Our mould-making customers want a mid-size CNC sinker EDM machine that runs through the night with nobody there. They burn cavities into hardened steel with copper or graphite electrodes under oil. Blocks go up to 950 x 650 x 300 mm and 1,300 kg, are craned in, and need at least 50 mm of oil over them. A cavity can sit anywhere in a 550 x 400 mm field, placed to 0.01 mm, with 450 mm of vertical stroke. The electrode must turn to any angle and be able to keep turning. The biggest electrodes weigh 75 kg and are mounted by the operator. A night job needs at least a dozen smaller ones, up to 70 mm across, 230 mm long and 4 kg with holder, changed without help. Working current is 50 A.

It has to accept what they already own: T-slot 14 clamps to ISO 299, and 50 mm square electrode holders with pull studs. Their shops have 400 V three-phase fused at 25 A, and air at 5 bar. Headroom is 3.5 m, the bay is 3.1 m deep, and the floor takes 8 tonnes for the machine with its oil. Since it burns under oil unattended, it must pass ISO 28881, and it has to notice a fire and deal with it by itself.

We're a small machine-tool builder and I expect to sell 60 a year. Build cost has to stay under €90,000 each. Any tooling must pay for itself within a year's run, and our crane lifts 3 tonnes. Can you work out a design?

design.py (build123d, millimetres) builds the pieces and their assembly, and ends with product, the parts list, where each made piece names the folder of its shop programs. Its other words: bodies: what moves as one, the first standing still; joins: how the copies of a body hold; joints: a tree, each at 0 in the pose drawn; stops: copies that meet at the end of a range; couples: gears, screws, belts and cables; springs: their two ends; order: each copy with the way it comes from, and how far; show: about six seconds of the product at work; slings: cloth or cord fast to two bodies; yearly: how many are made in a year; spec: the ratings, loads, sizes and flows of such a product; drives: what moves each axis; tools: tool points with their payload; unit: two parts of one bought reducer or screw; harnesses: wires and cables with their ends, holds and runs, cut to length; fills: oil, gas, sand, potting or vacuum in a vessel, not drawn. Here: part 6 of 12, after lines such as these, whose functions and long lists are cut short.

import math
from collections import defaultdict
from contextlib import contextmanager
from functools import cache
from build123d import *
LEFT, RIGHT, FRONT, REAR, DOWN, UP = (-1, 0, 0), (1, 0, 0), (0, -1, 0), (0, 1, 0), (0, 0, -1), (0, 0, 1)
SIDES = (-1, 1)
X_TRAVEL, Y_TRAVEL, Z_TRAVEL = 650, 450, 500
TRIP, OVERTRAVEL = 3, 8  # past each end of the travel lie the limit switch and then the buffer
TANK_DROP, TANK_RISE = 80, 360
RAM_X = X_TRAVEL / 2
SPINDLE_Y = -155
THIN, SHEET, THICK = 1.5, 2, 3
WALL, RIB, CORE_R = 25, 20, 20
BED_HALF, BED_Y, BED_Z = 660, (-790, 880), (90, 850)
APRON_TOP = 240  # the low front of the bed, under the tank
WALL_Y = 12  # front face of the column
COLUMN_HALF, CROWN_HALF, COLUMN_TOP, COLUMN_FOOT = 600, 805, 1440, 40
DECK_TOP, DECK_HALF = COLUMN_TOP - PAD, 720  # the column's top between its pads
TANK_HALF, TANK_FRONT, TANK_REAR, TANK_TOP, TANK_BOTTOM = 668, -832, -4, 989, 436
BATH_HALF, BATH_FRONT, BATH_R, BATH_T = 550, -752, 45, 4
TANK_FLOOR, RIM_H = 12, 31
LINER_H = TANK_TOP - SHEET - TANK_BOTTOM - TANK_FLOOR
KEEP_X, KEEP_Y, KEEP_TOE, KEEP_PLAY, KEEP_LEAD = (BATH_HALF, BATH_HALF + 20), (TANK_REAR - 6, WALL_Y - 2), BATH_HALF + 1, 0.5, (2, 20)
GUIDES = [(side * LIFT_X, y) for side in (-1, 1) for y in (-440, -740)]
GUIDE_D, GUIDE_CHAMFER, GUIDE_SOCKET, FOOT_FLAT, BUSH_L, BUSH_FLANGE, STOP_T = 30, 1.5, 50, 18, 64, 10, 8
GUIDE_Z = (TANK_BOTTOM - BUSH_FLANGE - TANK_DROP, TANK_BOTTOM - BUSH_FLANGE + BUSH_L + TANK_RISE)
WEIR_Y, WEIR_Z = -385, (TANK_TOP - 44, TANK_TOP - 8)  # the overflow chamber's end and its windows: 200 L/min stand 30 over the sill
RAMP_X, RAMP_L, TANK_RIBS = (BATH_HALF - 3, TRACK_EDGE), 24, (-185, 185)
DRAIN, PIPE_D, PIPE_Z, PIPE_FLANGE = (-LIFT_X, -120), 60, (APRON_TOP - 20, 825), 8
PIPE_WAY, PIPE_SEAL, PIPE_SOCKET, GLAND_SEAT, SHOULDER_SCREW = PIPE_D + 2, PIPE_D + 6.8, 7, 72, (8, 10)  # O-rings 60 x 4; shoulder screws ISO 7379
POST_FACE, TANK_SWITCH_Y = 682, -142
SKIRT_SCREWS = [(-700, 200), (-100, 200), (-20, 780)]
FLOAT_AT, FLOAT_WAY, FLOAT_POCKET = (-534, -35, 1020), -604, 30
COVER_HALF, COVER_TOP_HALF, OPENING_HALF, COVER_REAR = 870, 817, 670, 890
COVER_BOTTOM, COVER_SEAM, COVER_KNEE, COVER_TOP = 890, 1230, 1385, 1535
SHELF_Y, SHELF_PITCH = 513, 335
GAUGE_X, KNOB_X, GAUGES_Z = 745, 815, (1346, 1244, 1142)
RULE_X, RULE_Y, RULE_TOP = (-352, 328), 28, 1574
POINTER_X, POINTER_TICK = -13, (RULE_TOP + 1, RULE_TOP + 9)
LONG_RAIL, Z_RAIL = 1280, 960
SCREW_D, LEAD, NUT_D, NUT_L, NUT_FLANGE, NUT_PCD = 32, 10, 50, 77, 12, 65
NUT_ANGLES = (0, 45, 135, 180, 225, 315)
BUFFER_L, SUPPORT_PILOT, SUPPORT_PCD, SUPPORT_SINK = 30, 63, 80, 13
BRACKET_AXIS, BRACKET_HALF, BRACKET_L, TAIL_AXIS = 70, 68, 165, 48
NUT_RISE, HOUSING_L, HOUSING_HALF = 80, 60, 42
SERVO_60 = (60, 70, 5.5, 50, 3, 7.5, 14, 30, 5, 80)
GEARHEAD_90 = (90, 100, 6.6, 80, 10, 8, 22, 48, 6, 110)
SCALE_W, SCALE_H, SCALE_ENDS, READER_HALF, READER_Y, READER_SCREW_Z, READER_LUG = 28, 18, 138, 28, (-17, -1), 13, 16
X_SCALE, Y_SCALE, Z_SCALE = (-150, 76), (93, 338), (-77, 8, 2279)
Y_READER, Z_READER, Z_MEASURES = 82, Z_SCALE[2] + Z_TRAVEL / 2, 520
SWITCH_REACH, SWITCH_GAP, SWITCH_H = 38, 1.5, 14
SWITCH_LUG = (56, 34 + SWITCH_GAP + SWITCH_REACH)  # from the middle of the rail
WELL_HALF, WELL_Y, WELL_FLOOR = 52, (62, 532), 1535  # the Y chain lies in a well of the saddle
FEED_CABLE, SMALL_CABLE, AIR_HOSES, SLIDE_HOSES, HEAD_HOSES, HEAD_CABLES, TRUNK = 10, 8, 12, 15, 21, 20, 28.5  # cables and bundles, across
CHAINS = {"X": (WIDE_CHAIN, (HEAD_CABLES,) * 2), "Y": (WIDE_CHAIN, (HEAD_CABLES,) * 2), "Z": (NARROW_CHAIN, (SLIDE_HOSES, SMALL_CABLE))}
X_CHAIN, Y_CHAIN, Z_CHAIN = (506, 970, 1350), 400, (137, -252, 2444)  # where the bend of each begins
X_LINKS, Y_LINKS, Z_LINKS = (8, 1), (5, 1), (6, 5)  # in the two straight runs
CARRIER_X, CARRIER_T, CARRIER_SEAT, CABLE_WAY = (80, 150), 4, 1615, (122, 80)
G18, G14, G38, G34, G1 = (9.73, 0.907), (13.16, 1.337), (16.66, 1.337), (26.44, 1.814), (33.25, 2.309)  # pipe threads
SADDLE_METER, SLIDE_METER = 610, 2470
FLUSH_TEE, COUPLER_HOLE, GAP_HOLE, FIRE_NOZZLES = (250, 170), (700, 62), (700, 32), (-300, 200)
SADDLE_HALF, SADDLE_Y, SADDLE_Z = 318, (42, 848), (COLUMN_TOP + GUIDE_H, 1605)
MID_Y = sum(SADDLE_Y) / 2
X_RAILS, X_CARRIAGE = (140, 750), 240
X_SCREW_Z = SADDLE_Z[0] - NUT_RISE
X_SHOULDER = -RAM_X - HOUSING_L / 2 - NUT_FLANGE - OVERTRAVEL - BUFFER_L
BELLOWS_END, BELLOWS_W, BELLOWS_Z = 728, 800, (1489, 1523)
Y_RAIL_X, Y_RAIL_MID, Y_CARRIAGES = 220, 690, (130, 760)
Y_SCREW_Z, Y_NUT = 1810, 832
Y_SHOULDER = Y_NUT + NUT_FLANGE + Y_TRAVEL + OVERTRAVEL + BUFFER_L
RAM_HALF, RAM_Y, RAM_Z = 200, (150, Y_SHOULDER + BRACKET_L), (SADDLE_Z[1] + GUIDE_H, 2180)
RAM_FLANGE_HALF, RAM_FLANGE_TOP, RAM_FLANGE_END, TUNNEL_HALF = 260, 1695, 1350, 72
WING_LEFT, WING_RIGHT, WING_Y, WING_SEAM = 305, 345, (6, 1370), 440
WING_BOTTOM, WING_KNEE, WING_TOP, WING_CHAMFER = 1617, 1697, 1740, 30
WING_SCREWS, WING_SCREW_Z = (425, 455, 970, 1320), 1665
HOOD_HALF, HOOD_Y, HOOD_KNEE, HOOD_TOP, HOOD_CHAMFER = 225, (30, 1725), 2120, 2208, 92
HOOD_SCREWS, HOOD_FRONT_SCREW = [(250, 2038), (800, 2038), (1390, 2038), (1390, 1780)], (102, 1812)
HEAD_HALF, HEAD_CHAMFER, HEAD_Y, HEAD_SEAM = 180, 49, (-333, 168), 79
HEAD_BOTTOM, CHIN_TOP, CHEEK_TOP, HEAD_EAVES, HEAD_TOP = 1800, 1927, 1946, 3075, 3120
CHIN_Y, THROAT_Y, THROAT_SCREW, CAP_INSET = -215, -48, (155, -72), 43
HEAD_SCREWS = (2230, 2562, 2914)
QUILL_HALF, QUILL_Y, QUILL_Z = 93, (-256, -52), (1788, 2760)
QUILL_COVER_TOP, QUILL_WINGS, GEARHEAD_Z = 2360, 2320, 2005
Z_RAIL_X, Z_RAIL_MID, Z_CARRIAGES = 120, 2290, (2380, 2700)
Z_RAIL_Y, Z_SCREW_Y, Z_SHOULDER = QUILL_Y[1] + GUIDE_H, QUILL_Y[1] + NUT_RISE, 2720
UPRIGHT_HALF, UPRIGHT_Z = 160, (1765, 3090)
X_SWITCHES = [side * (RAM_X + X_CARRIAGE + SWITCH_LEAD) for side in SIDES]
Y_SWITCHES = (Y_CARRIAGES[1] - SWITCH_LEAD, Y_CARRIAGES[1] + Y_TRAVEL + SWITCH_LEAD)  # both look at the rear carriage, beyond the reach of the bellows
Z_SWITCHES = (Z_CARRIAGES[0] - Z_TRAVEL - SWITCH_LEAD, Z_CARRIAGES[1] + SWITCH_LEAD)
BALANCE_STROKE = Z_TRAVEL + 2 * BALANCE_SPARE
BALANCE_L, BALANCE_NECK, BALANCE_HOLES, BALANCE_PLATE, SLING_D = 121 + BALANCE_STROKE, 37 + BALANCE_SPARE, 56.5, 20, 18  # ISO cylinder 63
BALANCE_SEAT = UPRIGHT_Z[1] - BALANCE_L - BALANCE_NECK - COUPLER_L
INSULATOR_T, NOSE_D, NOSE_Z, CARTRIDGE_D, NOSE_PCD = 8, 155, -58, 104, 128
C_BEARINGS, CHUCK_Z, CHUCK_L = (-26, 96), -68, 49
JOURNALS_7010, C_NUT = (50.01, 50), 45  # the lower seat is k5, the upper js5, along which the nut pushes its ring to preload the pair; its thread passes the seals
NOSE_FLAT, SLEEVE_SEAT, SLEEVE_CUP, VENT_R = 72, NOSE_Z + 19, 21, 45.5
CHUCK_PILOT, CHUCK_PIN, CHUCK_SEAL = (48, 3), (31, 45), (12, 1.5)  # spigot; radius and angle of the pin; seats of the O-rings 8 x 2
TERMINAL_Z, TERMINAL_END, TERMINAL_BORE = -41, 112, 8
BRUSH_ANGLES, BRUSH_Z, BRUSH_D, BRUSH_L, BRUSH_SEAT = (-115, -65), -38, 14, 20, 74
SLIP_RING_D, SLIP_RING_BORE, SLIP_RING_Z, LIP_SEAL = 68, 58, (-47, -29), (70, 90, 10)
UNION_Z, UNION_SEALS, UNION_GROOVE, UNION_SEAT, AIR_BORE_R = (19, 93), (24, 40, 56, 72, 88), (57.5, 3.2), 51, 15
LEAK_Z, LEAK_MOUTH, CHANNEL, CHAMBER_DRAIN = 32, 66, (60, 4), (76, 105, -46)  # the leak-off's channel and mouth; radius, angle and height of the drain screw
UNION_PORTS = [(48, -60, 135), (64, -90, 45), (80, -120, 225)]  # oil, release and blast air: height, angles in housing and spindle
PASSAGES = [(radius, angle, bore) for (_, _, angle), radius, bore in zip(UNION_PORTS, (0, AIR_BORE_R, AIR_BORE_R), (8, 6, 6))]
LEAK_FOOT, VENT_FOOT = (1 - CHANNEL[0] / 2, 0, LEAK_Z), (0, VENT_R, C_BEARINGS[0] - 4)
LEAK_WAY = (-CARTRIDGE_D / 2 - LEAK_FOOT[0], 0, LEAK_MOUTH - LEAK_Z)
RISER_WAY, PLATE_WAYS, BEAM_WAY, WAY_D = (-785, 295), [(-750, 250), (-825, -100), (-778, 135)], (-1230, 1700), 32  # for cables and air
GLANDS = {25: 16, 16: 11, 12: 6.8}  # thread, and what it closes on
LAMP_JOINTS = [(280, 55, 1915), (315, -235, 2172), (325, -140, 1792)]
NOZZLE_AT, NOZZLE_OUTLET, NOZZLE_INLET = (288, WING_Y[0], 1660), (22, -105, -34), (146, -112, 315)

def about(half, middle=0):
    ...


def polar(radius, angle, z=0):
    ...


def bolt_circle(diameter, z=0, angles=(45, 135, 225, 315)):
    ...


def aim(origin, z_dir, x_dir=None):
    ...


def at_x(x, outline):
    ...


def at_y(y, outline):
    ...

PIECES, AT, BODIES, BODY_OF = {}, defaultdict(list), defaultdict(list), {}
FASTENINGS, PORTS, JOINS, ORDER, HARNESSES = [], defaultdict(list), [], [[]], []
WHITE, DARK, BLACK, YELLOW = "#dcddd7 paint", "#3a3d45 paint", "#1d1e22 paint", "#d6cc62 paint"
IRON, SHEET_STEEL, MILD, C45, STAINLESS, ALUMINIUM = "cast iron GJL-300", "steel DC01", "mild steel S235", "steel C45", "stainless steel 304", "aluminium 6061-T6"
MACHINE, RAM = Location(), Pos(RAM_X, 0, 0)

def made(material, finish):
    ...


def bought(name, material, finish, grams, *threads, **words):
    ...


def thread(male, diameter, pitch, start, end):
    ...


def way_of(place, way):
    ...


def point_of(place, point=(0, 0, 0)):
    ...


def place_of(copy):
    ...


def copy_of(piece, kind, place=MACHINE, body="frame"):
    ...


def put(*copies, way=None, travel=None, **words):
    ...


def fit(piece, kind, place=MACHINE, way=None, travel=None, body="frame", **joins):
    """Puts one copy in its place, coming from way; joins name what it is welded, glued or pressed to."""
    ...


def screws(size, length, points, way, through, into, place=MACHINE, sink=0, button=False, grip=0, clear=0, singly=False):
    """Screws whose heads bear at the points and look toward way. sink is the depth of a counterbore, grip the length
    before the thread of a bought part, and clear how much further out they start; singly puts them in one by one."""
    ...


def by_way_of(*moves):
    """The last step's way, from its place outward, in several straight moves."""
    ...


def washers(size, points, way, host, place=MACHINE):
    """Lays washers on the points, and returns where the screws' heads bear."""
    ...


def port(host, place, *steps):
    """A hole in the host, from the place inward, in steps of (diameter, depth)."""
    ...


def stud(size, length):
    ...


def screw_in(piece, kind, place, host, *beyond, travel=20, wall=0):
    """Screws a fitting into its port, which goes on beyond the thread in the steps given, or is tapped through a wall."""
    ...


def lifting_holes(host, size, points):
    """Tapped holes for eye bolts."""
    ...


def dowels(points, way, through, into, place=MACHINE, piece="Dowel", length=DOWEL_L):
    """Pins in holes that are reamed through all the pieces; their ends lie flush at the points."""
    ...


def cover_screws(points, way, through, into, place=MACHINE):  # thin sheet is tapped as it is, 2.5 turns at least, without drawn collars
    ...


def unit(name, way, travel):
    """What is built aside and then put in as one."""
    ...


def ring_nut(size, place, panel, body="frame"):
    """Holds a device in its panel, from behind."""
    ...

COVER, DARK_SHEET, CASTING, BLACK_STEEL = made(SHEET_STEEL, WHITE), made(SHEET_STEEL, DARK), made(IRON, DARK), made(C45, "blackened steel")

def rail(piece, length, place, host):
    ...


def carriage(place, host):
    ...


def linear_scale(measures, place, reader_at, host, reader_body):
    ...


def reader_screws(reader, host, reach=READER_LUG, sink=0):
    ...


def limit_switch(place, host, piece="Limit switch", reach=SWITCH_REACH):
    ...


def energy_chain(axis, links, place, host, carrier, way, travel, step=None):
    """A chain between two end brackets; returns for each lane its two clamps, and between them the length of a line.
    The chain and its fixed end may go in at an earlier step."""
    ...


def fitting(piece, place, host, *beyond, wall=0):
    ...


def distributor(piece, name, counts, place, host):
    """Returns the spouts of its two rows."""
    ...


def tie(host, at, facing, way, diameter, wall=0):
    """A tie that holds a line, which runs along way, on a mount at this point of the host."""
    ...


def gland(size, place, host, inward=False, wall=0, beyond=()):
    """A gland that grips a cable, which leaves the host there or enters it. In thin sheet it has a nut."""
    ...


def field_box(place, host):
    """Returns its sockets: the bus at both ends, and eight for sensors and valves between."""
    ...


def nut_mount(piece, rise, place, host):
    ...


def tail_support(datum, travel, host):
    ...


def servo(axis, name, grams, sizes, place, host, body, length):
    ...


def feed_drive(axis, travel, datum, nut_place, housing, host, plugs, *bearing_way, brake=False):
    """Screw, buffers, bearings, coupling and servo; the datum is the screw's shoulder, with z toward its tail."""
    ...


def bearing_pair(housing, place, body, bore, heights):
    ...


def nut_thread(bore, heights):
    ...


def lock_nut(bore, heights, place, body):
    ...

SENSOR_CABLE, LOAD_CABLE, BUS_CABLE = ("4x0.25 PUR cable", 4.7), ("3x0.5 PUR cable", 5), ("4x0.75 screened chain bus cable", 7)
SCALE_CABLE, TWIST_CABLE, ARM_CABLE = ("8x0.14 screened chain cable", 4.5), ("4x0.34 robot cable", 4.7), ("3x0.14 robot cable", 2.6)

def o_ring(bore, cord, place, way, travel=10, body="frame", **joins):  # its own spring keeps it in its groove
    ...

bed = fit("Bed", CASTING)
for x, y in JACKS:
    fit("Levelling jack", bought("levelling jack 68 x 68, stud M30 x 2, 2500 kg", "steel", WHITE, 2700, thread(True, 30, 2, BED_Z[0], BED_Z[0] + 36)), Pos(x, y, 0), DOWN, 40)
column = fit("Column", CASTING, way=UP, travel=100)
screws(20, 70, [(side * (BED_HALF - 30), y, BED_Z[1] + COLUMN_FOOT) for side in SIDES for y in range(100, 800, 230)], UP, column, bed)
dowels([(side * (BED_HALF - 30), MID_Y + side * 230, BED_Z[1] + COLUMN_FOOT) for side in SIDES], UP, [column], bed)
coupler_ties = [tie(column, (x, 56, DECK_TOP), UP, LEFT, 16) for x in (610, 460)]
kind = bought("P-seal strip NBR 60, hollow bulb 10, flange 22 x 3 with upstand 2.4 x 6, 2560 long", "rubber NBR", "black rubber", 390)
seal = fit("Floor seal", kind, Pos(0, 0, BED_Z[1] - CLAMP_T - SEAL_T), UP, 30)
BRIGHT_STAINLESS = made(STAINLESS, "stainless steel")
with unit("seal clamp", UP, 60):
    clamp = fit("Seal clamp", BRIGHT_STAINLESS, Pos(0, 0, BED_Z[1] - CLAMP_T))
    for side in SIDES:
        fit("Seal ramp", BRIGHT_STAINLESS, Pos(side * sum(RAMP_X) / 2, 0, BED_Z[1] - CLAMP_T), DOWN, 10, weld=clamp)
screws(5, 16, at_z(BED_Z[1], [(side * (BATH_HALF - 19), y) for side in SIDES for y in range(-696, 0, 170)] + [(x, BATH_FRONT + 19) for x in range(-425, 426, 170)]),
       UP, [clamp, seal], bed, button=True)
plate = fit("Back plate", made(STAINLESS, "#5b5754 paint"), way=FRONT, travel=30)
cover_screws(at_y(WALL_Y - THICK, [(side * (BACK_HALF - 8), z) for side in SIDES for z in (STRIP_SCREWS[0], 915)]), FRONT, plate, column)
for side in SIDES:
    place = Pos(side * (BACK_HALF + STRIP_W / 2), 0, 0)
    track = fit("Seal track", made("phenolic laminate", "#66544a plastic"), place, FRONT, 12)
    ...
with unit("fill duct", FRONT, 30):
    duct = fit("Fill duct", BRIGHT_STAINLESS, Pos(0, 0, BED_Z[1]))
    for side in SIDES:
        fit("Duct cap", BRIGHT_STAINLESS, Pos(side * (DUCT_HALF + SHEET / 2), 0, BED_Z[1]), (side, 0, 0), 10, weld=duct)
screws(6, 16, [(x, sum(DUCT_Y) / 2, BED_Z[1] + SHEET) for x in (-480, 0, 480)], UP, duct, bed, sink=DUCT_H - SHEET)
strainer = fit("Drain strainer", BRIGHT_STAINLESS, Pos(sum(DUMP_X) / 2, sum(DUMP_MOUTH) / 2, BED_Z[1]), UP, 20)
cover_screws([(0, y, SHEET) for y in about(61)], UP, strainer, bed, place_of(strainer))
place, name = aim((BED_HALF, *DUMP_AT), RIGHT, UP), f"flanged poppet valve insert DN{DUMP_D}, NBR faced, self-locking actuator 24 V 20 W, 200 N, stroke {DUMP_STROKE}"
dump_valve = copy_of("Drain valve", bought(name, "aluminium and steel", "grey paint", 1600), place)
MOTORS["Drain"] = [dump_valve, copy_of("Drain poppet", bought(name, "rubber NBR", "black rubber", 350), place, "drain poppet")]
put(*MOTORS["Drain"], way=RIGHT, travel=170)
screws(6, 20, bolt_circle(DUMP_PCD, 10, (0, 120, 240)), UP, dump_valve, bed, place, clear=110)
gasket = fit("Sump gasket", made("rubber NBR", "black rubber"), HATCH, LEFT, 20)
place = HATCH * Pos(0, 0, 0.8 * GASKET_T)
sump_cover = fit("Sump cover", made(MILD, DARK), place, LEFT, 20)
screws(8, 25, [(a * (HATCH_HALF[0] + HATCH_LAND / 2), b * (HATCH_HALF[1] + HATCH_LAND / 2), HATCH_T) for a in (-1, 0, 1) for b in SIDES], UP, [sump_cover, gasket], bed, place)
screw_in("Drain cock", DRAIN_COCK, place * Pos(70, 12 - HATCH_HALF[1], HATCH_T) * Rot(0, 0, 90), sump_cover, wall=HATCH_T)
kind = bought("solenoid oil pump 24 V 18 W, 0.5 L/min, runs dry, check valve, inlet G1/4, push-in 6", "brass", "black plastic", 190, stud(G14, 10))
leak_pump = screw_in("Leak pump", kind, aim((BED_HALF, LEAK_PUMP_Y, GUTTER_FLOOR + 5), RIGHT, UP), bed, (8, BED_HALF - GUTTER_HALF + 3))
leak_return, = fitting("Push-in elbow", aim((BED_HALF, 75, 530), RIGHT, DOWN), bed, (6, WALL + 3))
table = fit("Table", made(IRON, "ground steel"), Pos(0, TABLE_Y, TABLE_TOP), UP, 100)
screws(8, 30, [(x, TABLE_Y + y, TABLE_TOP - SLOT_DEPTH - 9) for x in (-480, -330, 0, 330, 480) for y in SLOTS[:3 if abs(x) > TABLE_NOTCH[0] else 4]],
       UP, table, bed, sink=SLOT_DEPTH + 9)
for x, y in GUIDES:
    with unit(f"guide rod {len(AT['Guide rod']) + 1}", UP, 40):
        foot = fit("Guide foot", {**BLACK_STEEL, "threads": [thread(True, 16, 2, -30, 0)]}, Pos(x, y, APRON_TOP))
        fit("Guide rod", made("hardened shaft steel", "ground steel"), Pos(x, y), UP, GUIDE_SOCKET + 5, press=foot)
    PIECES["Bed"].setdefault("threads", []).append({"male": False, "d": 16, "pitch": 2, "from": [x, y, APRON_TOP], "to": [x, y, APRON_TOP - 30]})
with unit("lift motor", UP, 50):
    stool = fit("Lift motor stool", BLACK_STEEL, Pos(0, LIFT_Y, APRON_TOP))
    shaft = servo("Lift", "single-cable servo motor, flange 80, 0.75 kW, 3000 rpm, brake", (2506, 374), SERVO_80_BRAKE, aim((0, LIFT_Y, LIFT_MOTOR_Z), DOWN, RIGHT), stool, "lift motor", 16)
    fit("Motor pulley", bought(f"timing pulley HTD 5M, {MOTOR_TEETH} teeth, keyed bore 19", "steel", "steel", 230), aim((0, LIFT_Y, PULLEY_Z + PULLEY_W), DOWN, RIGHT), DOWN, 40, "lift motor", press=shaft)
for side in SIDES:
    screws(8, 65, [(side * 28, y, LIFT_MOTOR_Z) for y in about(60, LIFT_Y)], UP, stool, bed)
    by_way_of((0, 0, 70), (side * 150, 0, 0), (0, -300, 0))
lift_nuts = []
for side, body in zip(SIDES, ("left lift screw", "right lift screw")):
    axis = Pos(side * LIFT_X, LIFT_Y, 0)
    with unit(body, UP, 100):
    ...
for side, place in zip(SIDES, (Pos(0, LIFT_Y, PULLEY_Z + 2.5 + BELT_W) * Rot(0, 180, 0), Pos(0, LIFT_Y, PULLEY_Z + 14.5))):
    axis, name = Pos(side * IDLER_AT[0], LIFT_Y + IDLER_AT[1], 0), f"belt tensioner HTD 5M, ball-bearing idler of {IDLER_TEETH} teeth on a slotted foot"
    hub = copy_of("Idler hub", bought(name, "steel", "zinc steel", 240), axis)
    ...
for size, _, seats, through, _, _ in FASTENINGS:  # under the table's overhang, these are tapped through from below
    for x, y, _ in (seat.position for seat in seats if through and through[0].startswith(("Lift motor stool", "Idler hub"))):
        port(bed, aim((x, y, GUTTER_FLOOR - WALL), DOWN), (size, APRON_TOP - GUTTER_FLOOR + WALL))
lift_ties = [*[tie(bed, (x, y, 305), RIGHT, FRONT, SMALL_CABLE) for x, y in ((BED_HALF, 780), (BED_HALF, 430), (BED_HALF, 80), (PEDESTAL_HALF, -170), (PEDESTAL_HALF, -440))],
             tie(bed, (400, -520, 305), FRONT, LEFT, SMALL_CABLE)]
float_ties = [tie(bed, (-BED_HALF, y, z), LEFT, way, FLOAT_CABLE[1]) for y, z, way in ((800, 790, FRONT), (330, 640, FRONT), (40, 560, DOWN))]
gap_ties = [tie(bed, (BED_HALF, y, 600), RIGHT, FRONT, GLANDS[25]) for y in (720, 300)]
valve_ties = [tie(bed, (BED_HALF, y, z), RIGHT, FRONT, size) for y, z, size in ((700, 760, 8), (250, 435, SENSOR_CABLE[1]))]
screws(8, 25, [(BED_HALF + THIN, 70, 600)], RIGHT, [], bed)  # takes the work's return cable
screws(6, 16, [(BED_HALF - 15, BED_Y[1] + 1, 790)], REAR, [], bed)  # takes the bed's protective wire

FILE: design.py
o_ring(PIPE_D, 4, Pos(*DRAIN, APRON_TOP - PIPE_SOCKET + 2), UP, press=bed)
with unit("overflow pipe", UP, 30):
    pipe = fit("Overflow pipe", BRIGHT_STAINLESS, Pos(DRAIN))
    flange = fit("Overflow flange", BRIGHT_STAINLESS, Pos(*DRAIN, APRON_TOP), DOWN, 35, weld=pipe, rests=bed)
# The shoulders leave the flange 2 of lift and 1 each way, so that the pipe leans up to 1 degree in its O-ring and follows the tank's gland
for at in bolt_circle(84, APRON_TOP, (30, 150, 270)):
    port(flange, Pos(DRAIN) * Pos(at) * Pos(0, 0, PIPE_FLANGE), (SHOULDER_SCREW[0] + 2, PIPE_FLANGE))
    screw_in("Shoulder screw", bought("shoulder screw ISO 7379 8 x 10, M6", "steel", "blackened steel", 11, stud((6, 1), 11)), Pos(DRAIN) * Pos(at), bed, travel=25)
post = fit("Switch post", made(MILD, DARK), way=FRONT, travel=20)
for x, y, z in at_y(SKIRT_SCREWS[1][0] - 20, [(703, z) for z in (190, 210)]):
    screws(6, 16, [(x, y - THICK, z)], FRONT, post, bed)
    port(bed, aim((x, y, z), FRONT), (6, 40))
for z in (TANK_BOTTOM - TANK_DROP + 6, TANK_BOTTOM + TANK_RISE - 6):
    limit_switch(aim((POST_FACE, TANK_SWITCH_Y, z), RIGHT), post, "Tank switch", 14)

# Work tank
TANK_STEEL = made(STAINLESS, WHITE)
with unit("tank", UP, 1000):
    floor = fit("Tank floor", TANK_STEEL, Pos(0, 0, TANK_BOTTOM), body="tank")
    liner = fit("Tank liner", made(STAINLESS, "#5b5754 paint"), way=UP, travel=50, body="tank", weld=floor)
    web_x = (TANK_HALF - 2 * SHEET + BATH_HALF + BATH_T) / 2
    webs = [fit("Tank web", TANK_STEEL, Pos(x, y, 0), UP, 560, "tank", weld=[floor, liner]) for x, y in ((-web_x, KEEP_Y[0]), (web_x, KEEP_Y[0]), (-web_x, WEIR_Y))]
    webs += [fit("Tank rib", TANK_STEEL, Pos(x, 0, 0), UP, 560, "tank", weld=[floor, liner]) for x in TANK_RIBS]
    webs.append(fit("Tank stringer", TANK_STEEL, Pos(0, 0, TANK_TOP - RIM_H), UP, 50, "tank", weld=[liner, *webs[3:]]))
    wall = fit("Tank wall", TANK_STEEL, way=UP, travel=560, body="tank", weld=[floor, *webs])
    keeps = [fit("Tank keep", BRIGHT_STAINLESS, Pos(0, 0, TANK_TOP - SHEET - LINER_H / 2) * Rot(0, 90 - 90 * side, 0), REAR, 20, "tank", weld=[webs[side > 0], liner, floor]) for side in SIDES]
    # After welding, the floor's underside and bores and the keeps' grooves are milled in one holding
    for side, keep in zip(SIDES, keeps):
        fit("Wall seal", bought("D-seal strip NBR 60, hollow, 7 x 8", "rubber NBR", "black rubber", 21), place_of(keep), (-side, 0, 0), 20, "tank", glue=keep)
    pipe_gland = fit("Overflow gland", made("phosphor bronze", "bronze"), Pos(*DRAIN, TANK_BOTTOM), DOWN, 20, "tank", press=floor)
    o_ring(PIPE_D, 4, Pos(*DRAIN, TANK_BOTTOM - 8), DOWN, 15, "tank", press=pipe_gland)
    float_gland = gland(12, aim((-648, -55, TANK_BOTTOM), DOWN), floor, True, TANK_FLOOR)
    for x, y in GUIDES:
        place = Pos(x, y, TANK_BOTTOM)
        bush = fit("Guide bush", bought("flanged linear ball bush LMF30", "bearing steel", "ground steel", 470), place, DOWN, 60, "tank")
        screws(6, 20, bolt_circle(60, -BUSH_FLANGE), DOWN, bush, floor, place)
for nut, axis in lift_nuts:
    screws(8, 25, bolt_circle(NUT_PCD, TANK_BOTTOM - NUT_FLANGE, NUT_ANGLES), DOWN, nut, floor, axis, clear=10, singly=True)
for k, (x, y) in enumerate(GUIDES):
    washer = fit("Stop washer", BLACK_STEEL, Pos(x, y, GUIDE_Z[1]), UP, 150)
    screws(10, 25, [(x, y, GUIDE_Z[1] + STOP_T)], UP, washer, f"Guide rod-{k + 1}")
FLOAT_SCREWS = [(-628, FLOAT_AT[1] + side * 11) for side in SIDES]
with unit("tank rim", UP, 50):
    rim = fit("Tank rim", TANK_STEEL, body="tank")
    clinch_nuts = []
    port(rim, Pos(FLOAT_WAY, FLOAT_AT[1], TANK_TOP), (12, SHEET))
    for at in FLOAT_SCREWS:
        port(rim, Pos(*at, TANK_TOP), (6.4, SHEET))
        kind = bought("clinch nut M5 for sheet 2", "stainless steel", "stainless steel", 1.2)
        clinch_nuts.append(fit("Clinch nut", kind, Pos(*at, TANK_TOP - SHEET), DOWN, 10, "tank", press=rim))
for side, way in zip(SIDES, (LEFT, RIGHT)):
    cover_screws(at_x(side * TANK_HALF, [(y, TANK_TOP - 16) for y in (-95, -690)]), way, rim, wall)
fit("Rim mat", made("rubber NBR", "#55565a plastic"), Pos(0, 0, TANK_TOP), UP, 10, "tank", glue=rim)
depth_rule = fit("Depth rule", made(STAINLESS, "stainless steel"), Pos(TANK_HALF - 20, TANK_FRONT, TANK_TOP - 6 - TANK_DROP - TANK_RISE), FRONT, 10, "tank", glue=rim)
screws(4, 10, [(TANK_HALF - 15, TANK_FRONT - 1, TANK_TOP - 20)], FRONT, [depth_rule, rim], wall, button=True)
with unit("level switch", UP, 60):
    bracket = fit("Float bracket", made(ALUMINIUM, WHITE), body="tank")
    fit("Float switch", bought("float switch with oil thermistor, 24 V, M10", "brass", "brass", 60, thread(True, 10, 1.5, 0, 12)), Pos(FLOAT_AT), DOWN, 20, "tank")
for at, nut in zip(FLOAT_SCREWS, clinch_nuts):
    screws(5, 50, [(*at, TANK_TOP + 43)], UP, bracket, nut, sink=26, grip=43.6)

# X axis
X_DATUM = aim((X_SHOULDER, MID_Y, X_SCREW_Z), RIGHT, REAR)
X_NUT_AT = aim((RAM_X - HOUSING_L / 2, MID_Y, X_SCREW_Z), RIGHT, REAR)
Y_DATUM, Y_NUT_AT = (aim((RAM_X, y, Y_SCREW_Z), FRONT, LEFT) for y in (Y_SHOULDER, Y_NUT))
Z_DATUM, Z_NUT_AT = (aim((RAM_X, Z_SCREW_Y, z), DOWN, RIGHT) for z in (Z_SHOULDER, Z_SHOULDER - BUFFER_L - OVERTRAVEL - NUT_FLANGE))
for y in X_RAILS:
    rail("Long rail", LONG_RAIL, Pos(0, y, COLUMN_TOP), column)
tail_support(X_DATUM, X_TRAVEL, column)
reader = linear_scale(720, Pos(*X_SCALE, COLUMN_TOP), RAM_X, column, "saddle")
for x in X_SWITCHES:
    limit_switch(aim((x, X_RAILS[1] + SWITCH_LUG[1], COLUMN_TOP + SWITCH_H), REAR, RIGHT), column)
# The carriages are torqued on the bench, the master's against their shoulder, and run on from arbors. The second rail of each
# axis is left slack until the slide is on, and is then tightened screw by screw as the slide passes along it (in Y also through the saddle's windows).
x_carriages, y_carriages, z_carriages = [], [], []
with unit("saddle", LEFT, 1480):
    saddle = fit("Saddle", CASTING, RAM, body="saddle")
    for side in SIDES:
        for y in X_RAILS:
            x_carriages.append(carriage(RAM * aim((side * X_CARRIAGE, y, COLUMN_TOP), UP, (-side, 0, 0)), saddle))
        for y, inward in zip(Y_CARRIAGES, (REAR, FRONT)):
            y_carriages.append(carriage(RAM * aim((side * Y_RAIL_X, y, RAM_Z[0]), DOWN, inward), saddle))
    x_housing = nut_mount("Nut housing", NUT_RISE, X_NUT_AT, saddle)
    y_housing = nut_mount("Y nut housing", Y_SCREW_Z - SADDLE_Z[1], Y_NUT_AT, saddle)
reader_screws(reader, saddle)
feed_drive("X", X_TRAVEL, X_DATUM, X_NUT_AT, x_housing, column, -90, (30, 0, 0))
for side, piece, start in ((-1, "Bellows left", -BELLOWS_END), (1, "Bellows right", RAM_X + SADDLE_HALF)):
    way, back = (side, 0, 0), (-side, 0, 0)
    place = Pos(0, MID_Y, 0) * Rot(0, 0, 90 - 90 * side)
    end = fit("Bellows end", made(MILD, DARK), place, UP, 100)
    cover_screws([(BELLOWS_END + 14, y, COLUMN_TOP + THICK) for y in about(BELLOWS_W / 2 - 140)], UP, end, column, place)
    kind = bought(f"bellows way cover 800 wide, 16 folds, 70 to 760 long, {piece[8:]}", "rubber coated fabric", "black rubber", 1200, flexible=True)
    bellows = fit(piece, kind, Pos(start, MID_Y, 0), UP, 130)
    holes = [(MID_Y + y, BELLOWS_Z[1] - 7) for y in (-385, 385)]
    cover_screws(at_x(side * (BELLOWS_END - THICK), holes), back, bellows, end)
    cover_screws(at_x(RAM_X + side * (SADDLE_HALF + THICK), holes), way, bellows, saddle)
x_carrier = fit("X chain carrier", made(MILD, DARK), RAM, UP, 20, "saddle")
screws(6, 16, [(sum(CARRIER_X) / 2 + side * 20, SADDLE_Y[1] - 40, CARRIER_SEAT + CARRIER_T) for side in SIDES], UP, x_carrier, saddle, RAM)
place = RAM * Pos(0, SADDLE_METER, SADDLE_Z[1]) * Rot(0, 0, 90)
meters_right, meters_left = distributor("Saddle oil distributor", "oil distributor with 10 metering units of 0.1 cm3, inlet and through port", (5, 7), place, saddle)
saddle_ties, saddle_cable_ties = ([tie(saddle, (x, y, SADDLE_Z[1]), UP, FRONT, size) for y in (815, 400, 150)] for x, size in ((-110, HEAD_HOSES), (-136, HEAD_CABLES)))
nut_tie = tie(y_housing, (-30, 100, 0), DOWN, FRONT, 4)
port(saddle, RAM * Pos(-80, 150, SADDLE_Z[1]), (20, WALL + 1))  # for the X scale's cable

# Y axis
before_ram = len(ORDER[-1])
with unit("ram", FRONT, 1520):
    ram = fit("Ram", CASTING, RAM, body="ram")
    for side in SIDES:
        rail("Long rail", LONG_RAIL, RAM * aim((side * Y_RAIL_X, Y_RAIL_MID, RAM_Z[0]), DOWN, REAR), ram)
    tail_support(Y_DATUM, Y_TRAVEL, ram)
    reader = linear_scale(520, RAM * aim((*Y_SCALE, RAM_Z[0]), DOWN, REAR), Y_READER - Y_SCALE[1], ram, "saddle")
reader_screws(reader, saddle)
for y in Y_SWITCHES:
    limit_switch(RAM * aim((Y_RAIL_X + SWITCH_LUG[1], y, RAM_Z[0] - SWITCH_H), RIGHT, REAR), ram)
for side, runner in zip(SIDES, y_carriages[::2]):
    kind = bought("rail bellows for size 35, 20 folds, 50 to 540 long, one end self-adhesive", "rubber coated fabric", "black rubber", 90, flexible=True)
    place = RAM * aim((side * Y_RAIL_X, WING_Y[0] + THICK, RAM_Z[0]), DOWN, LEFT)
    cover_screws([(side * 54, 9, 2)], UP, fit("Rail bellows", kind, place, FRONT, 80, "ram", glue=runner), ram, place)
lifting_holes(saddle, 16, [(a * 270, MID_Y + b * 160, SADDLE_Z[1]) for a in SIDES for b in SIDES])
lifting_holes(ram, 16, [(side * 238, y, RAM_FLANGE_TOP) for side in SIDES for y in (290, 1170)])
flush_tee = screw_in("Flush tee", bought("push-in tee 8 with a hose tail and a solenoid shut-off 24 V 3 W in one branch, on a stud M6", "brass", "nickel", 150, stud((6, 1), 8)), RAM * Pos(*FLUSH_TEE, RAM_FLANGE_TOP), ram)
feed_drive("Y", Y_TRAVEL, Y_DATUM, Y_NUT_AT, y_housing, ram, -90, (0, -790, 0))
y_cables, y_hoses = energy_chain("Y", Y_LINKS, RAM * aim((0, Y_CHAIN, WELL_FLOOR), UP, REAR), saddle, ram, UP, 100, before_ram)
ram_ties = [tie(ram, (-RAM_HALF, y, 1960), LEFT, REAR, FEED_CABLE) for y in (330, 850, 1370)]
head_box = field_box(RAM * aim((RAM_HALF, 450, RAM_FLANGE_TOP + 20), RIGHT, REAR), ram)
wing_ties = [tie(ram, (x, y, RAM_FLANGE_TOP), UP, way, size) for x, y, way, size in ((218, 222, FRONT, 12), (245, 850, REAR, SENSOR_CABLE[1]))]
for angle in (0, 180):
    place = RAM * Pos(0, MID_Y, 0) * Rot(0, 0, angle)
    saddle_cover = fit("Saddle cover", COVER, place, way_of(place, (-0.7, -0.7, 0)), 40, "saddle")
    cover_screws(at_x(-SADDLE_HALF - SHEET, [(side * 358, SADDLE_Z[1] - 11) for side in SIDES]), LEFT, saddle_cover, saddle, place)
pointer = fit("X pointer", made(ALUMINIUM, "aluminium"), RAM * Pos(POINTER_X, 0, 0), FRONT, 20, "saddle")
screws(4, 30, [(POINTER_X, RULE_Y, RULE_TOP + 17)], FRONT, [pointer, "Saddle cover-1"], saddle, RAM, button=True)

# Z axis, with the C axis inside its slide
upright = fit("Head upright", CASTING, RAM, FRONT, 200, "ram")
screws(16, 80, at_y(Z_SCREW_Y + BRACKET_AXIS, [(side * 50, z) for side in SIDES for z in (1915, 1985, 2135)]), FRONT, upright, ram, RAM)
dowels(at_y(Z_SCREW_Y + BRACKET_AXIS, [(0, z) for z in (1915, 2135)]), FRONT, [upright], ram, RAM)
for side in SIDES:
    rail("Z rail", Z_RAIL, RAM * aim((side * Z_RAIL_X, Z_RAIL_Y, Z_RAIL_MID), FRONT, UP), upright)
reader = linear_scale(Z_MEASURES, RAM * aim(Z_SCALE, RIGHT, DOWN), Z_SCALE[2] - Z_READER, upright, "quill")
tail_support(Z_DATUM, Z_TRAVEL, upright)
for z in Z_SWITCHES:
    limit_switch(RAM * aim((-Z_RAIL_X - 29, Z_RAIL_Y + 32, z), REAR, UP), upright)
with unit("z slide", UP, 1350):
    slide = fit("Z slide", CASTING, RAM, body="quill")
    for side in SIDES:
        for z, inward in zip(Z_CARRIAGES, (UP, DOWN)):
            z_carriages.append(carriage(RAM * aim((side * Z_RAIL_X, Z_RAIL_Y, z), FRONT, inward), slide))
    z_housing = nut_mount("Nut housing", NUT_RISE, Z_NUT_AT, slide)
    place = RAM * aim((0, QUILL_Y[1], SLIDE_METER), REAR, UP)
    port(slide, place, (16, WALL))
    port(slide, RAM * aim((-50, QUILL_Y[1], Z_READER + 56), REAR), (20, WALL))  # for the Z scale's cable
    slide_meters = distributor("Slide oil distributor", "oil distributor with 5 metering units of 0.1 cm3, inlet behind", (2, 3), place, slide)
reader_screws(reader, slide, Z_SCALE[1] + READER_Y[0] - QUILL_Y[1] + WALL, 30)
carrier = fit("Z chain carrier", made(MILD, DARK), RAM, RIGHT, 100, "ram")
screws(6, 16, at_y(Z_RAIL_Y - CARRIER_T, [(Z_CHAIN[0] + x, QUILL_Z[1] + 46) for x in (-24, 10)]), FRONT, carrier, upright, RAM)
z_hoses, z_cable = (lane[::-1] for lane in energy_chain("Z", Z_LINKS, RAM * aim(Z_CHAIN, REAR, DOWN), slide, carrier, RIGHT, 100))
for side in SIDES:
    port(slide, AT["Z chain bracket"][0] * Pos(-14, side * (CHAINS["Z"][0] / 2 - 9), 0), (5, 10))  # tapped through the lug
upright_ties = [tie(upright, (TUNNEL_HALF + RIB, CABLE_WAY[1], z), RIGHT, UP, HEAD_HOSES) for z in (1900, 2320, 2740)]
upright_cable_ties = [tie(upright, (-142, RAM_Y[0] - RIB, z), FRONT, UP, HEAD_CABLES, RIB) for z in (1910, 2390, 2690)]
switch_ties = [tie(upright, (-TUNNEL_HALF - RIB, 72, z), LEFT, UP, SENSOR_CABLE[1]) for z in (2080, 2480)]
slide_ties = [tie(slide, (QUILL_HALF - 15, y, z), LEFT, DOWN, size, 15) for y, z, size in ((-205, 2700, SLIDE_HOSES), (-228, 2220, AIR_HOSES))]
scale_tie = tie(slide, (15, QUILL_Y[1] - WALL, 2605), FRONT, LEFT, SCALE_CABLE[1])
slide_cable_ties = [tie(slide, (QUILL_HALF - 15, -238, z), LEFT, DOWN, SMALL_CABLE, 15) for z in (2700, 2480)]
feed_drive("Z", Z_TRAVEL, Z_DATUM, Z_NUT_AT, z_housing, upright, 0, (0, 0, -340), brake=True)
with unit("counterbalance", UP, 720):
    place, name = RAM * Pos(0, SPINDLE_Y, UPRIGHT_Z[1]), f"ISO air cylinder 63 x {BALANCE_STROKE} with floating rod coupler, low friction, 1680 N pull at 6 bar"
    plate = fit("Balance plate", made(MILD, DARK), RAM * Pos(0, 0, UPRIGHT_Z[1]), body="ram")
    inlet, slot_nut = aim((0, -37.5, 19 - BALANCE_L), FRONT, UP), aim((0, -35, -270), FRONT)
    tapped = [{"male": False, "d": size, "pitch": pitch, "from": point_of(seat), "to": point_of(seat, (0, 0, -11))} for (size, pitch), seat in ((G38, inlet), ((6, 1), slot_nut))]
    cylinder = copy_of("Balance cylinder", bought(name, "aluminium", "aluminium", 3900, *tapped), place, "ram")
    tip = BALANCE_SEAT - UPRIGHT_Z[1]
    put(cylinder, copy_of("Balance rod", bought(name, "steel", "chrome", 2320, thread(True, 16, 1.5, tip - 30, tip)), place, "quill"), way=DOWN, travel=20)
    screws(8, 25, [(a * BALANCE_HOLES / 2, b * BALANCE_HOLES / 2, BALANCE_PLATE - 9) for a in SIDES for b in SIDES], UP, plate, cylinder, place, 9, grip=BALANCE_PLATE - 9)
    balance_inlet, = fitting("Cylinder elbow", place * inlet, cylinder)
screws(10, 35, [(side * Z_RAIL_X, y, UPRIGHT_Z[1] + BALANCE_PLATE - 11) for side in SIDES for y in (20, 75)], UP, plate, upright, RAM, 11)
balance_tie = tie(cylinder, point_of(slot_nut), FRONT, DOWN, 8)
NOSE = RAM * Pos(0, SPINDLE_Y, QUILL_Z[0])
port(slide, NOSE * aim((-70, -78, 0), DOWN), (24, 6))  # seat of a probe's socket

with unit("spindle", DOWN, 220):
    housing = fit("Spindle housing", BLACK_STEEL, NOSE, body="quill")
    for z in UNION_SEALS:
        kind = bought("rotary seal 50 x 57.5 x 3.2, PTFE ring with FKM energiser, double-acting", "rubber FKM", "black rubber", 3.5)
        fit("Rotary seal", kind, NOSE * Pos(0, 0, z), UP, C_BEARINGS[1] + 21 - z, "quill", press=housing)
    # What weeps past the oil's seal finds a channel without pressure above the last seal, and leaves by a bore that ends about 50 above the highest bath
    port(housing, NOSE * aim(LEAK_FOOT, LEAK_WAY) * Pos(0, 0, 45), (4, 45))
    rings = bearing_pair(housing, NOSE, "spindle", 50, C_BEARINGS)
    place = NOSE * aim((0, 0, NOSE_Z + LIP_SEAL[2]), DOWN)  # its lip faces the bath; the spindle enters through a fitting sleeve
    fit("Lip seal", bought("shaft seal 70 x 90 x 10, NBR", "rubber NBR", "black rubber", 35), place, DOWN, 15, "quill", press=housing)
    way = polar(1, CHAMBER_DRAIN[1])  # this screw, set with sealant, drains the brush chamber's floor at each service
    seat = NOSE * aim(polar(*CHAMBER_DRAIN), way)
    port(housing, seat * Pos(0, 0, 2), (13, 2))
    port(housing, seat, (4, 33))
    screws(6, 16, [polar(*CHAMBER_DRAIN)], way, [], housing, NOSE, button=True)
    with unit("spindle shaft", DOWN, 220):
        spindle = fit("Spindle", {**made("alloy steel 42CrMo4", "blackened steel"), "threads": [nut_thread(C_NUT, C_BEARINGS)]}, NOSE, body="spindle", press=rings)
        fit("Slip ring", made("phosphor bronze", "bronze"), NOSE, UP, 200, "spindle", press=spindle)
    lock_nut(C_NUT, C_BEARINGS, NOSE, "spindle")
    coupling = fit("Insulating coupling", made("G10 laminate", "#4d4a3a plastic"), NOSE * Pos(0, 0, C_BEARINGS[1] + 30), UP, 40, "spindle", press=spindle)
    # The brush chamber breathes at the cartridge's top, inside the quill, which stays 51 above the tank's highest rim
    screw_in("Breather", bought("sintered breather plug M5", "bronze", "bronze", 2, stud((5, 0.8), 4)), NOSE * Pos(0, VENT_R, C_BEARINGS[1] + 16), housing, (4, C_BEARINGS[1] + 16 - VENT_FOOT[2]))
    insulator = fit("Insulating ring", made("G10 laminate", "#4d4a3a plastic"), NOSE, UP, 220, "quill")
    for at in bolt_circle(NOSE_PCD, SLEEVE_SEAT):
        fit("Insulating sleeve", made("PEEK", "#b9a582 plastic"), NOSE * Pos(at), DOWN, 75, "quill")
screws(8, 65, washers(8, bolt_circle(NOSE_PCD, SLEEVE_SEAT - 3), DOWN, slide, NOSE), DOWN, insulator, slide, NOSE, clear=25)
for angle in BRUSH_ANGLES:
    place, way, name = NOSE * aim(polar(SLIP_RING_D / 2, angle, BRUSH_Z), polar(1, angle), UP), polar(1, angle), "brush set 40 A: silver-graphite brush 14 with shunt, spring 16 free, cap M16 x 1"
    seat = place * Pos(0, 0, BRUSH_SEAT - SLIP_RING_D / 2)
    port(housing, seat * Pos(0, 0, 4), (21, 4))
    fit("Brush", bought(name, "graphite", "black plastic", 14), place, way, 50, "quill")
    fit("Brush spring", bought(name, "spring steel", "steel", 1.5), place * Pos(0, 0, BRUSH_L), way, 30, "quill")
    screw_in("Brush holder", bought(name, "brass", "nickel", 25, stud((16, 1), 11)), seat, housing, (BRUSH_D, 32))
union = []
for z, angle, _ in UNION_PORTS:
    place = NOSE * aim(polar(UNION_SEAT, angle, z), polar(1, angle), UP)
    port(housing, place * Pos(0, 0, 1.5), (18, 1.5))
    union += fitting("Push-in elbow", place, housing, (3.5, 25))
air_block = fit("Air block", made(ALUMINIUM, "#55524a paint"), NOSE, LEFT, 20, "quill")
screws(5, 16, at_x(-82, [(side * 16, -24) for side in SIDES]), LEFT, air_block, housing, NOSE, 6)
terminal = fit("Current terminal", made("copper", "tin"), NOSE, RIGHT, 20, "quill")
screws(5, 16, at_x(80, [(side * 7, -20) for side in SIDES]), RIGHT, terminal, housing, NOSE)
# The screw bears on the ferrule of the gap cable, 25 mm2, with all 7 of the wall's thread; the gland takes the pull on its jacket
screw_in("Terminal screw", bought("terminal set screw M8 x 12", "brass", "nickel", 3.6, stud((8, 1.25), 8)), NOSE * Pos(89, 0, TERMINAL_Z + 11), terminal, travel=12, wall=11)
terminal_gland = gland(16, NOSE * aim((TERMINAL_END, 0, TERMINAL_Z), RIGHT), terminal, True, beyond=[(TERMINAL_BORE, 32)])
for radius, angle, _ in PASSAGES:
    o_ring(8, 2, NOSE * Pos(polar(radius, angle, CHUCK_Z + CHUCK_PILOT[1] + CHUCK_SEAL[1] / 2)), DOWN, body="spindle")
port(spindle, NOSE * aim(polar(*CHUCK_PIN, CHUCK_Z), DOWN), (6, 7))
chuck = fit("Chuck", bought("automatic electrode chuck for 50 mm holders, spring clamped, air released", "stainless steel 420", "blackened steel", 1500), NOSE * Pos(0, 0, CHUCK_Z), DOWN, 20, "spindle")
screws(6, 40, bolt_circle(62, -32, (0, 90, 180, 270)), DOWN, chuck, spindle, NOSE * Pos(0, 0, CHUCK_Z), 7)


def gear_drive(axis, name, grams, sizes, place, host, body, driven, clear=25):
    rotor, inlet = f"{axis.lower()} motor", place * Pos(0, 0, -sizes[9])
    case = copy_of(f"{axis} gearhead", bought(name, "steel and aluminium", "grey paint", grams), place, BODY_OF[host])
    output = copy_of(f"{axis} gearhead shaft", bought(name, "alloy steel 42CrMo4", "steel", round(grams / 12)), place, body)
    hub = copy_of(f"{axis} gearhead hub", bought(name, "steel", "steel", 92), inlet, rotor)
    put(case, output, hub, way=UP, travel=sizes[7] + 5)
    size = int(sizes[2] - 0.5)
    screws(size, sizes[5] + 2 * size, bolt_circle(sizes[1], -sizes[5]), DOWN, case, host, place, clear=clear, singly=clear < sizes[9])
    shaft = servo(axis, "single-cable servo motor, flange 60, 0.2 kW, 3000 rpm", (783, 117), SERVO_60, inlet, case, rotor, 16)
    JOINS.extend([[hub, shaft, "press"], [output, driven, "press"]])  # keys carry the torque in these k6 seats


gear_drive("C", "strain wave gearhead 20, ratio 100, 40 N m, keyed input 14", 1900, GEARHEAD_90, RAM * aim((0, SPINDLE_Y, GEARHEAD_Z), DOWN, LEFT), slide, "spindle", coupling, 110)
cover = fit("Quill cover", made(SHEET_STEEL, "#4a4d55 paint"), RAM, FRONT, 200, "quill")
for side, way in zip(SIDES, (LEFT, RIGHT)):
    cover_screws(at_x(side * (QUILL_HALF + SHEET), [(y, QUILL_WINGS - 17) for y in (-230, -135)]), way, cover, slide, RAM)

# Covers of the ram and head
throat = fit("Throat panel", COVER, RAM, body="ram")
by_way_of((0, 0, -135), (0, -400, 0))
cover_screws(at_y(WING_Y[0], [(side * (HEAD_HALF - 9), WING_SCREW_Z) for side in SIDES]), FRONT, throat, ram, RAM)
with unit("head cover", FRONT, 450):
    head = fit("Head cover", COVER, RAM, body="ram")
    fit("Head cap", COVER, RAM, UP, 50, "ram", weld=head)
    fit("Head chin", COVER, RAM, DOWN, 160, "ram", weld=head)
    hatch = fit("Head hatch", COVER, RAM * Pos(-HEAD_HALF, SPINDLE_Y, 2166), LEFT, 10, "ram")
    screws(4, 10, at_x(-HEAD_HALF - THIN, [(SPINDLE_Y, 2166 + side * 70) for side in SIDES]), LEFT, hatch, head, RAM, button=True)
screws(4, 10, [(side * THROAT_SCREW[0], THROAT_SCREW[1], HEAD_BOTTOM - SHEET) for side in SIDES], DOWN, throat, "Head chin-1", RAM, button=True)
for side, way in zip(SIDES, (LEFT, RIGHT)):
    cover_screws(at_x(side * HEAD_HALF, [(HEAD_SEAM - 10, z) for z in HEAD_SCREWS]), way, head, upright, RAM)
for piece, x, ys in (("Wing left front", -WING_LEFT, WING_SCREWS[:1]), ("Wing left rear", -WING_LEFT, WING_SCREWS[1:]), ("Wing right", WING_RIGHT, WING_SCREWS[1:])):
    side = math.copysign(1, x)
    wing_cover = fit(piece, COVER, RAM, (side, 0, 0), 170, "ram")
    cover_screws(at_x(x, [(y, WING_SCREW_Z) for y in ys]), (side, 0, 0), wing_cover, ram, RAM)
    if piece != "Wing left rear":
        cover_screws([(side * (HEAD_HALF + 9), WING_Y[0], WING_SCREW_Z)], FRONT, wing_cover, ram, RAM)
port("Wing left front-1", RAM * aim((35 - WING_LEFT, WING_Y[0], WING_SCREW_Z), FRONT), (8, THICK))
for side, way, piece in ((-1, LEFT, "Ram cover left"), (1, RIGHT, "Ram cover right")):
    hood = fit(piece, COVER, RAM, way, 240, "ram")
    cover_screws(at_x(side * HOOD_HALF, HOOD_SCREWS), way, hood, ram, RAM)
    cover_screws(at_x(side * HOOD_HALF, [HOOD_FRONT_SCREW]), way, hood, upright, RAM)
back = fit("Head back", COVER, RAM, REAR, 100, "ram")
for side, way in zip(SIDES, (LEFT, RIGHT)):
    cover_screws(at_x(side * HEAD_HALF, [(HEAD_SEAM + 10, z) for z in HEAD_SCREWS]), way, back, upright, RAM)
fit("Grommet", bought("grommet 14 for a hole of 18", "rubber NBR", "black rubber", 1.2), RAM * Pos(*FLUSH_TEE, WING_TOP), UP, 10, "ram", press=wing_cover)
NOZZLE = RAM * Pos(NOZZLE_AT)
valve = fit("Nozzle valve", bought("flushing nozzle stand with ball valve G1/4", "brass", "brass", 420), NOZZLE, FRONT, 20, "ram")
screws(4, 10, [(side * 15, -5, 0) for side in SIDES], FRONT, valve, wing_cover, NOZZLE, button=True)
fit("Nozzle hose", bought("jointed coolant hose 1/4", "acetal (POM)", "#1f4f8f plastic", 60), NOZZLE * Pos(NOZZLE_OUTLET), DOWN, 15, "ram", press=valve)
LAMP = "jointed-arm halogen work lamp 24 V 70 W, IP67, friction joints"
lamp = copy_of("Lamp base", bought(LAMP, "aluminium", WHITE, 450), RAM, "ram")
put(lamp, *[copy_of(piece, bought(LAMP, "aluminium", finish, grams), RAM, piece.lower())
            for piece, finish, grams in (("Lamp upper arm", "#a9aaa8 paint", 250), ("Lamp forearm", "#a9aaa8 paint", 250), ("Lamp head", "#6e6e70 paint", 900))], way=FRONT, travel=200)
screws(5, 10, at_x(HOOD_HALF + 5, [(LAMP_JOINTS[0][1] + y, LAMP_JOINTS[0][2] - 110) for y in (-5, 22)]), RIGHT, lamp, hood, RAM, button=True)
LAMP_WAY = (HOOD_HALF, LAMP_JOINTS[0][1] + 8, LAMP_JOINTS[0][2] - 62)
port(hood, RAM * aim(LAMP_WAY, RIGHT), (14, THICK))

# Flushing and fire lines, column covers and skirt
FLUSH_BAR = "distributor with four push-in ports 8"
supply_in, supply_out = distributor("Flush distributor", FLUSH_BAR, (1, 3), aim((COLUMN_HALF, 380, 970), RIGHT, UP), column)
jet_rear, jet_front = distributor("Flush distributor", FLUSH_BAR, (1, 3), aim((COLUMN_HALF, 380, 1070), RIGHT, UP), column)
supply_ties = [tie(column, (470, BED_Y[1], 960), REAR, RIGHT, 8), tie(column, (COLUMN_HALF, 760, 970), RIGHT, FRONT, 8)]
jet_ties = [tie(column, (COLUMN_HALF, 760, 1070), RIGHT, REAR, 8), *[tie(column, (x, BED_Y[1], z), REAR, LEFT, 8) for x, z in ((470, 1100), (80, 1240))]]
kind = bought("oil ejector G3/4 with three push-in ports 8, jet 2.5", "brass", "brass", 720, stud(G34, 16))
ejector = screw_in("Ejector", kind, aim((BED_HALF, 110, 740), RIGHT, UP), bed, (22, WALL + 1), travel=50)
for x in FIRE_NOZZLES:
    nozzle = fit("Fire nozzle", bought("CO2 fan nozzle with through ports 10, the last one plugged", "brass", "blackened steel", 280), Pos(x, 0, DECK_TOP), FRONT, 45)
    screws(5, 30, [(x + side * 12, 30, DECK_TOP + 18) for side in SIDES], UP, nozzle, column)
fire_ties = [tie(column, (-722, WALL_Y + WALL, 1080), REAR, UP, 10), tie(column, (-CROWN_HALF, 30, 1370), LEFT, UP, 10),
             *[tie(column, (x, 22, DECK_TOP), UP, RIGHT, 10) for x in (-620, -80)]]
rear_ties = [tie(bed, (590, BED_Y[1], 720), REAR, LEFT, TRUNK), *[tie(column, (x, BED_Y[1], 1010), REAR, LEFT, TRUNK) for x in (250, 20)]]
chain_tie = tie(column, (-80, BED_Y[1], 1150), REAR, UP, HEAD_CABLES)
left_ties = [tie(column, (-500, BED_Y[1], 1010), REAR, LEFT, HEAD_CABLES), *[tie(column, (-COLUMN_HALF, y, 1030), LEFT, FRONT, HEAD_CABLES) for y in (740, 450)]]
crown_ties = [tie(column, (-CROWN_HALF, y, z), LEFT, UP, size) for y, z, size in ((526, 1318, FEED_CABLE), (RISER_WAY[1], 1360, 2 * SMALL_CABLE))]
signal_ties = [tie(column, (x, BED_Y[1], 1300), REAR, LEFT, GLANDS[25]) for x in (610, 270)]
right_ties = [tie(column, (COLUMN_HALF, y, 1122), RIGHT, FRONT, 12) for y in (800, 470)]
flank_ties = [tie(column, (side * CROWN_HALF, y, 1370), (side, 0, 0), UP, SENSOR_CABLE[1]) for side, y in ((-1, 845), (1, 845), (1, 230))]
front_ties = [tie(column, (x, WALL_Y + WALL, 1000), REAR, way, size) for x, way, size in ((628, DOWN, 8), (660, UP, 9))]
deck_ties = [tie(column, (x, y, DECK_TOP), UP, LEFT, 9) for x, y in ((600, 26), (290, 28))]
port(column, Pos(*GAP_HOLE, DECK_TOP), (16, 30))  # for the electrode's cable
field_ties = [tie(column, (x, BED_Y[1], z), REAR, way, 10) for x, z, way in ((260, 1085, DOWN), (0, 935, LEFT), (-400, 1075, UP))]
riser = fit("Changer riser", made(MILD, WHITE), way=UP, travel=120)
for angle in (0, 180):
    place = Pos(0, SHELF_Y, 0) * Rot(0, 0, angle)
    shelf = fit("Cover shelf", COVER, place, way_of(place, RIGHT), 30)
    cover_screws(at_x(BED_HALF + SHEET, [(side * SHELF_PITCH, 830) for side in SIDES]), RIGHT, shelf, bed, place)
SHELF_SCREWS = [(SHELF_Y + k * SHELF_PITCH, COVER_BOTTOM + 25) for k in (-1, 0, 1)]
panel = fit("Column panel", COVER, way=FRONT, travel=40)
cover_screws([(-720, 0, z) for z in (945, COVER_SEAM - 5)], FRONT, panel, column)
with unit("left cover", LEFT, 260):
    left_cover = fit("Column cover left", COVER)
    fit("Column infill", COVER, way=FRONT, travel=40, weld=left_cover)
cover_screws(at_x(-COVER_HALF, SHELF_SCREWS), LEFT, left_cover, "Cover shelf-2")
cover_screws([(-720, 0, COVER_KNEE - 4)], FRONT, left_cover, column)
cover_screws([(-720, COVER_REAR, COVER_KNEE + 15)], REAR, left_cover, column)
slope = Vector(COVER_HALF - COVER_TOP_HALF, 0, COVER_TOP - COVER_KNEE).normalized()
SHOULDER = aim((-COVER_HALF, 0, COVER_KNEE), (-slope.Z, 0, slope.X), FRONT)
lid = fit("Service lid", COVER, SHOULDER * Pos(-260, 78, 0), way_of(SHOULDER, UP), 10)
screws(4, 10, [(-260 + side * 85, 130, THIN) for side in SIDES], UP, lid, left_cover, SHOULDER, button=True)
sensor = fit("Flame sensor left", bought("infrared flame sensor 24 V, flat case", "aluminium", BLACK, 150), SHOULDER * Pos(-90, 52, 0), way_of(SHOULDER, UP), 10)
screws(5, 16, [(-90 + side * 34, 52, 12) for side in SIDES], UP, sensor, left_cover, SHOULDER, button=True)
for x, y, diameter in ((-90, 52, 14), (-735, 60, 6), (-795, 60, 6)):  # the sensor's lead, and two spare holes
    port(left_cover, SHOULDER * Pos(x, y, 0), (diameter, THICK))

with unit("flushing panel", FRONT, COVER_REAR + 20):
    right_cover = fit("Column cover right", COVER)
    for z in GAUGES_Z:
        place, name = aim((GAUGE_X, 0, z), FRONT, RIGHT), "panel pressure gauge 50, -1 to 1.5 bar, G1/4 back entry"
        put(copy_of("Gauge", bought(name, "stainless steel", "chrome", 90, thread(True, 50, 1.5, -15, 0)), place),
            copy_of("Gauge dial", bought(name, "aluminium", "white paint", 3), place), way=FRONT, travel=50)
        JOINS.append([*ORDER[-1][-1]["put"], "glue"])
        ring_nut(50, place, SHEET)
    for z, body in zip(GAUGES_Z, ("pressure knob", "suction knob")):
        place, name = aim((KNOB_X, 0, z), FRONT, RIGHT), "panel needle valve G3/8 with knob"
        put(copy_of("Flush valve", bought(name, "brass", "brass", 330, thread(True, 22, 1.5, 0, 10)), place), way=REAR, travel=20)
        ring_nut(22, place * Rot(180, 0, 0), 0)
        fit("Flush knob", bought(name, "bakelite", "black plastic", 50), place, FRONT, 45, body)
    place, name = Pos(OPENING_HALF + 10, 0, COVER_TOP - 76), "infrared flame sensor 24 V, angled case"
    sensor = copy_of("Flame sensor right", bought(name, "aluminium", WHITE, 260), place)
    put(sensor, copy_of("Sensor window", bought(name, "glass", "black plastic", 4), place * aim((24, -18, 38), (-28, -48, 0), (48, -28, 0))), way=FRONT, travel=10)
    screws(4, 10, [(x, SHEET, 30) for x in (55, 110)], REAR, right_cover, sensor, place, button=True, grip=SHEET)
    JOINS.append(["Sensor window-1", sensor, "glue"])
    port(right_cover, place * aim((82, 0, 30), FRONT), (14, THICK))
by_way_of((10, 0, 0), (0, -COVER_REAR - 20, 0), (220, 0, 0))
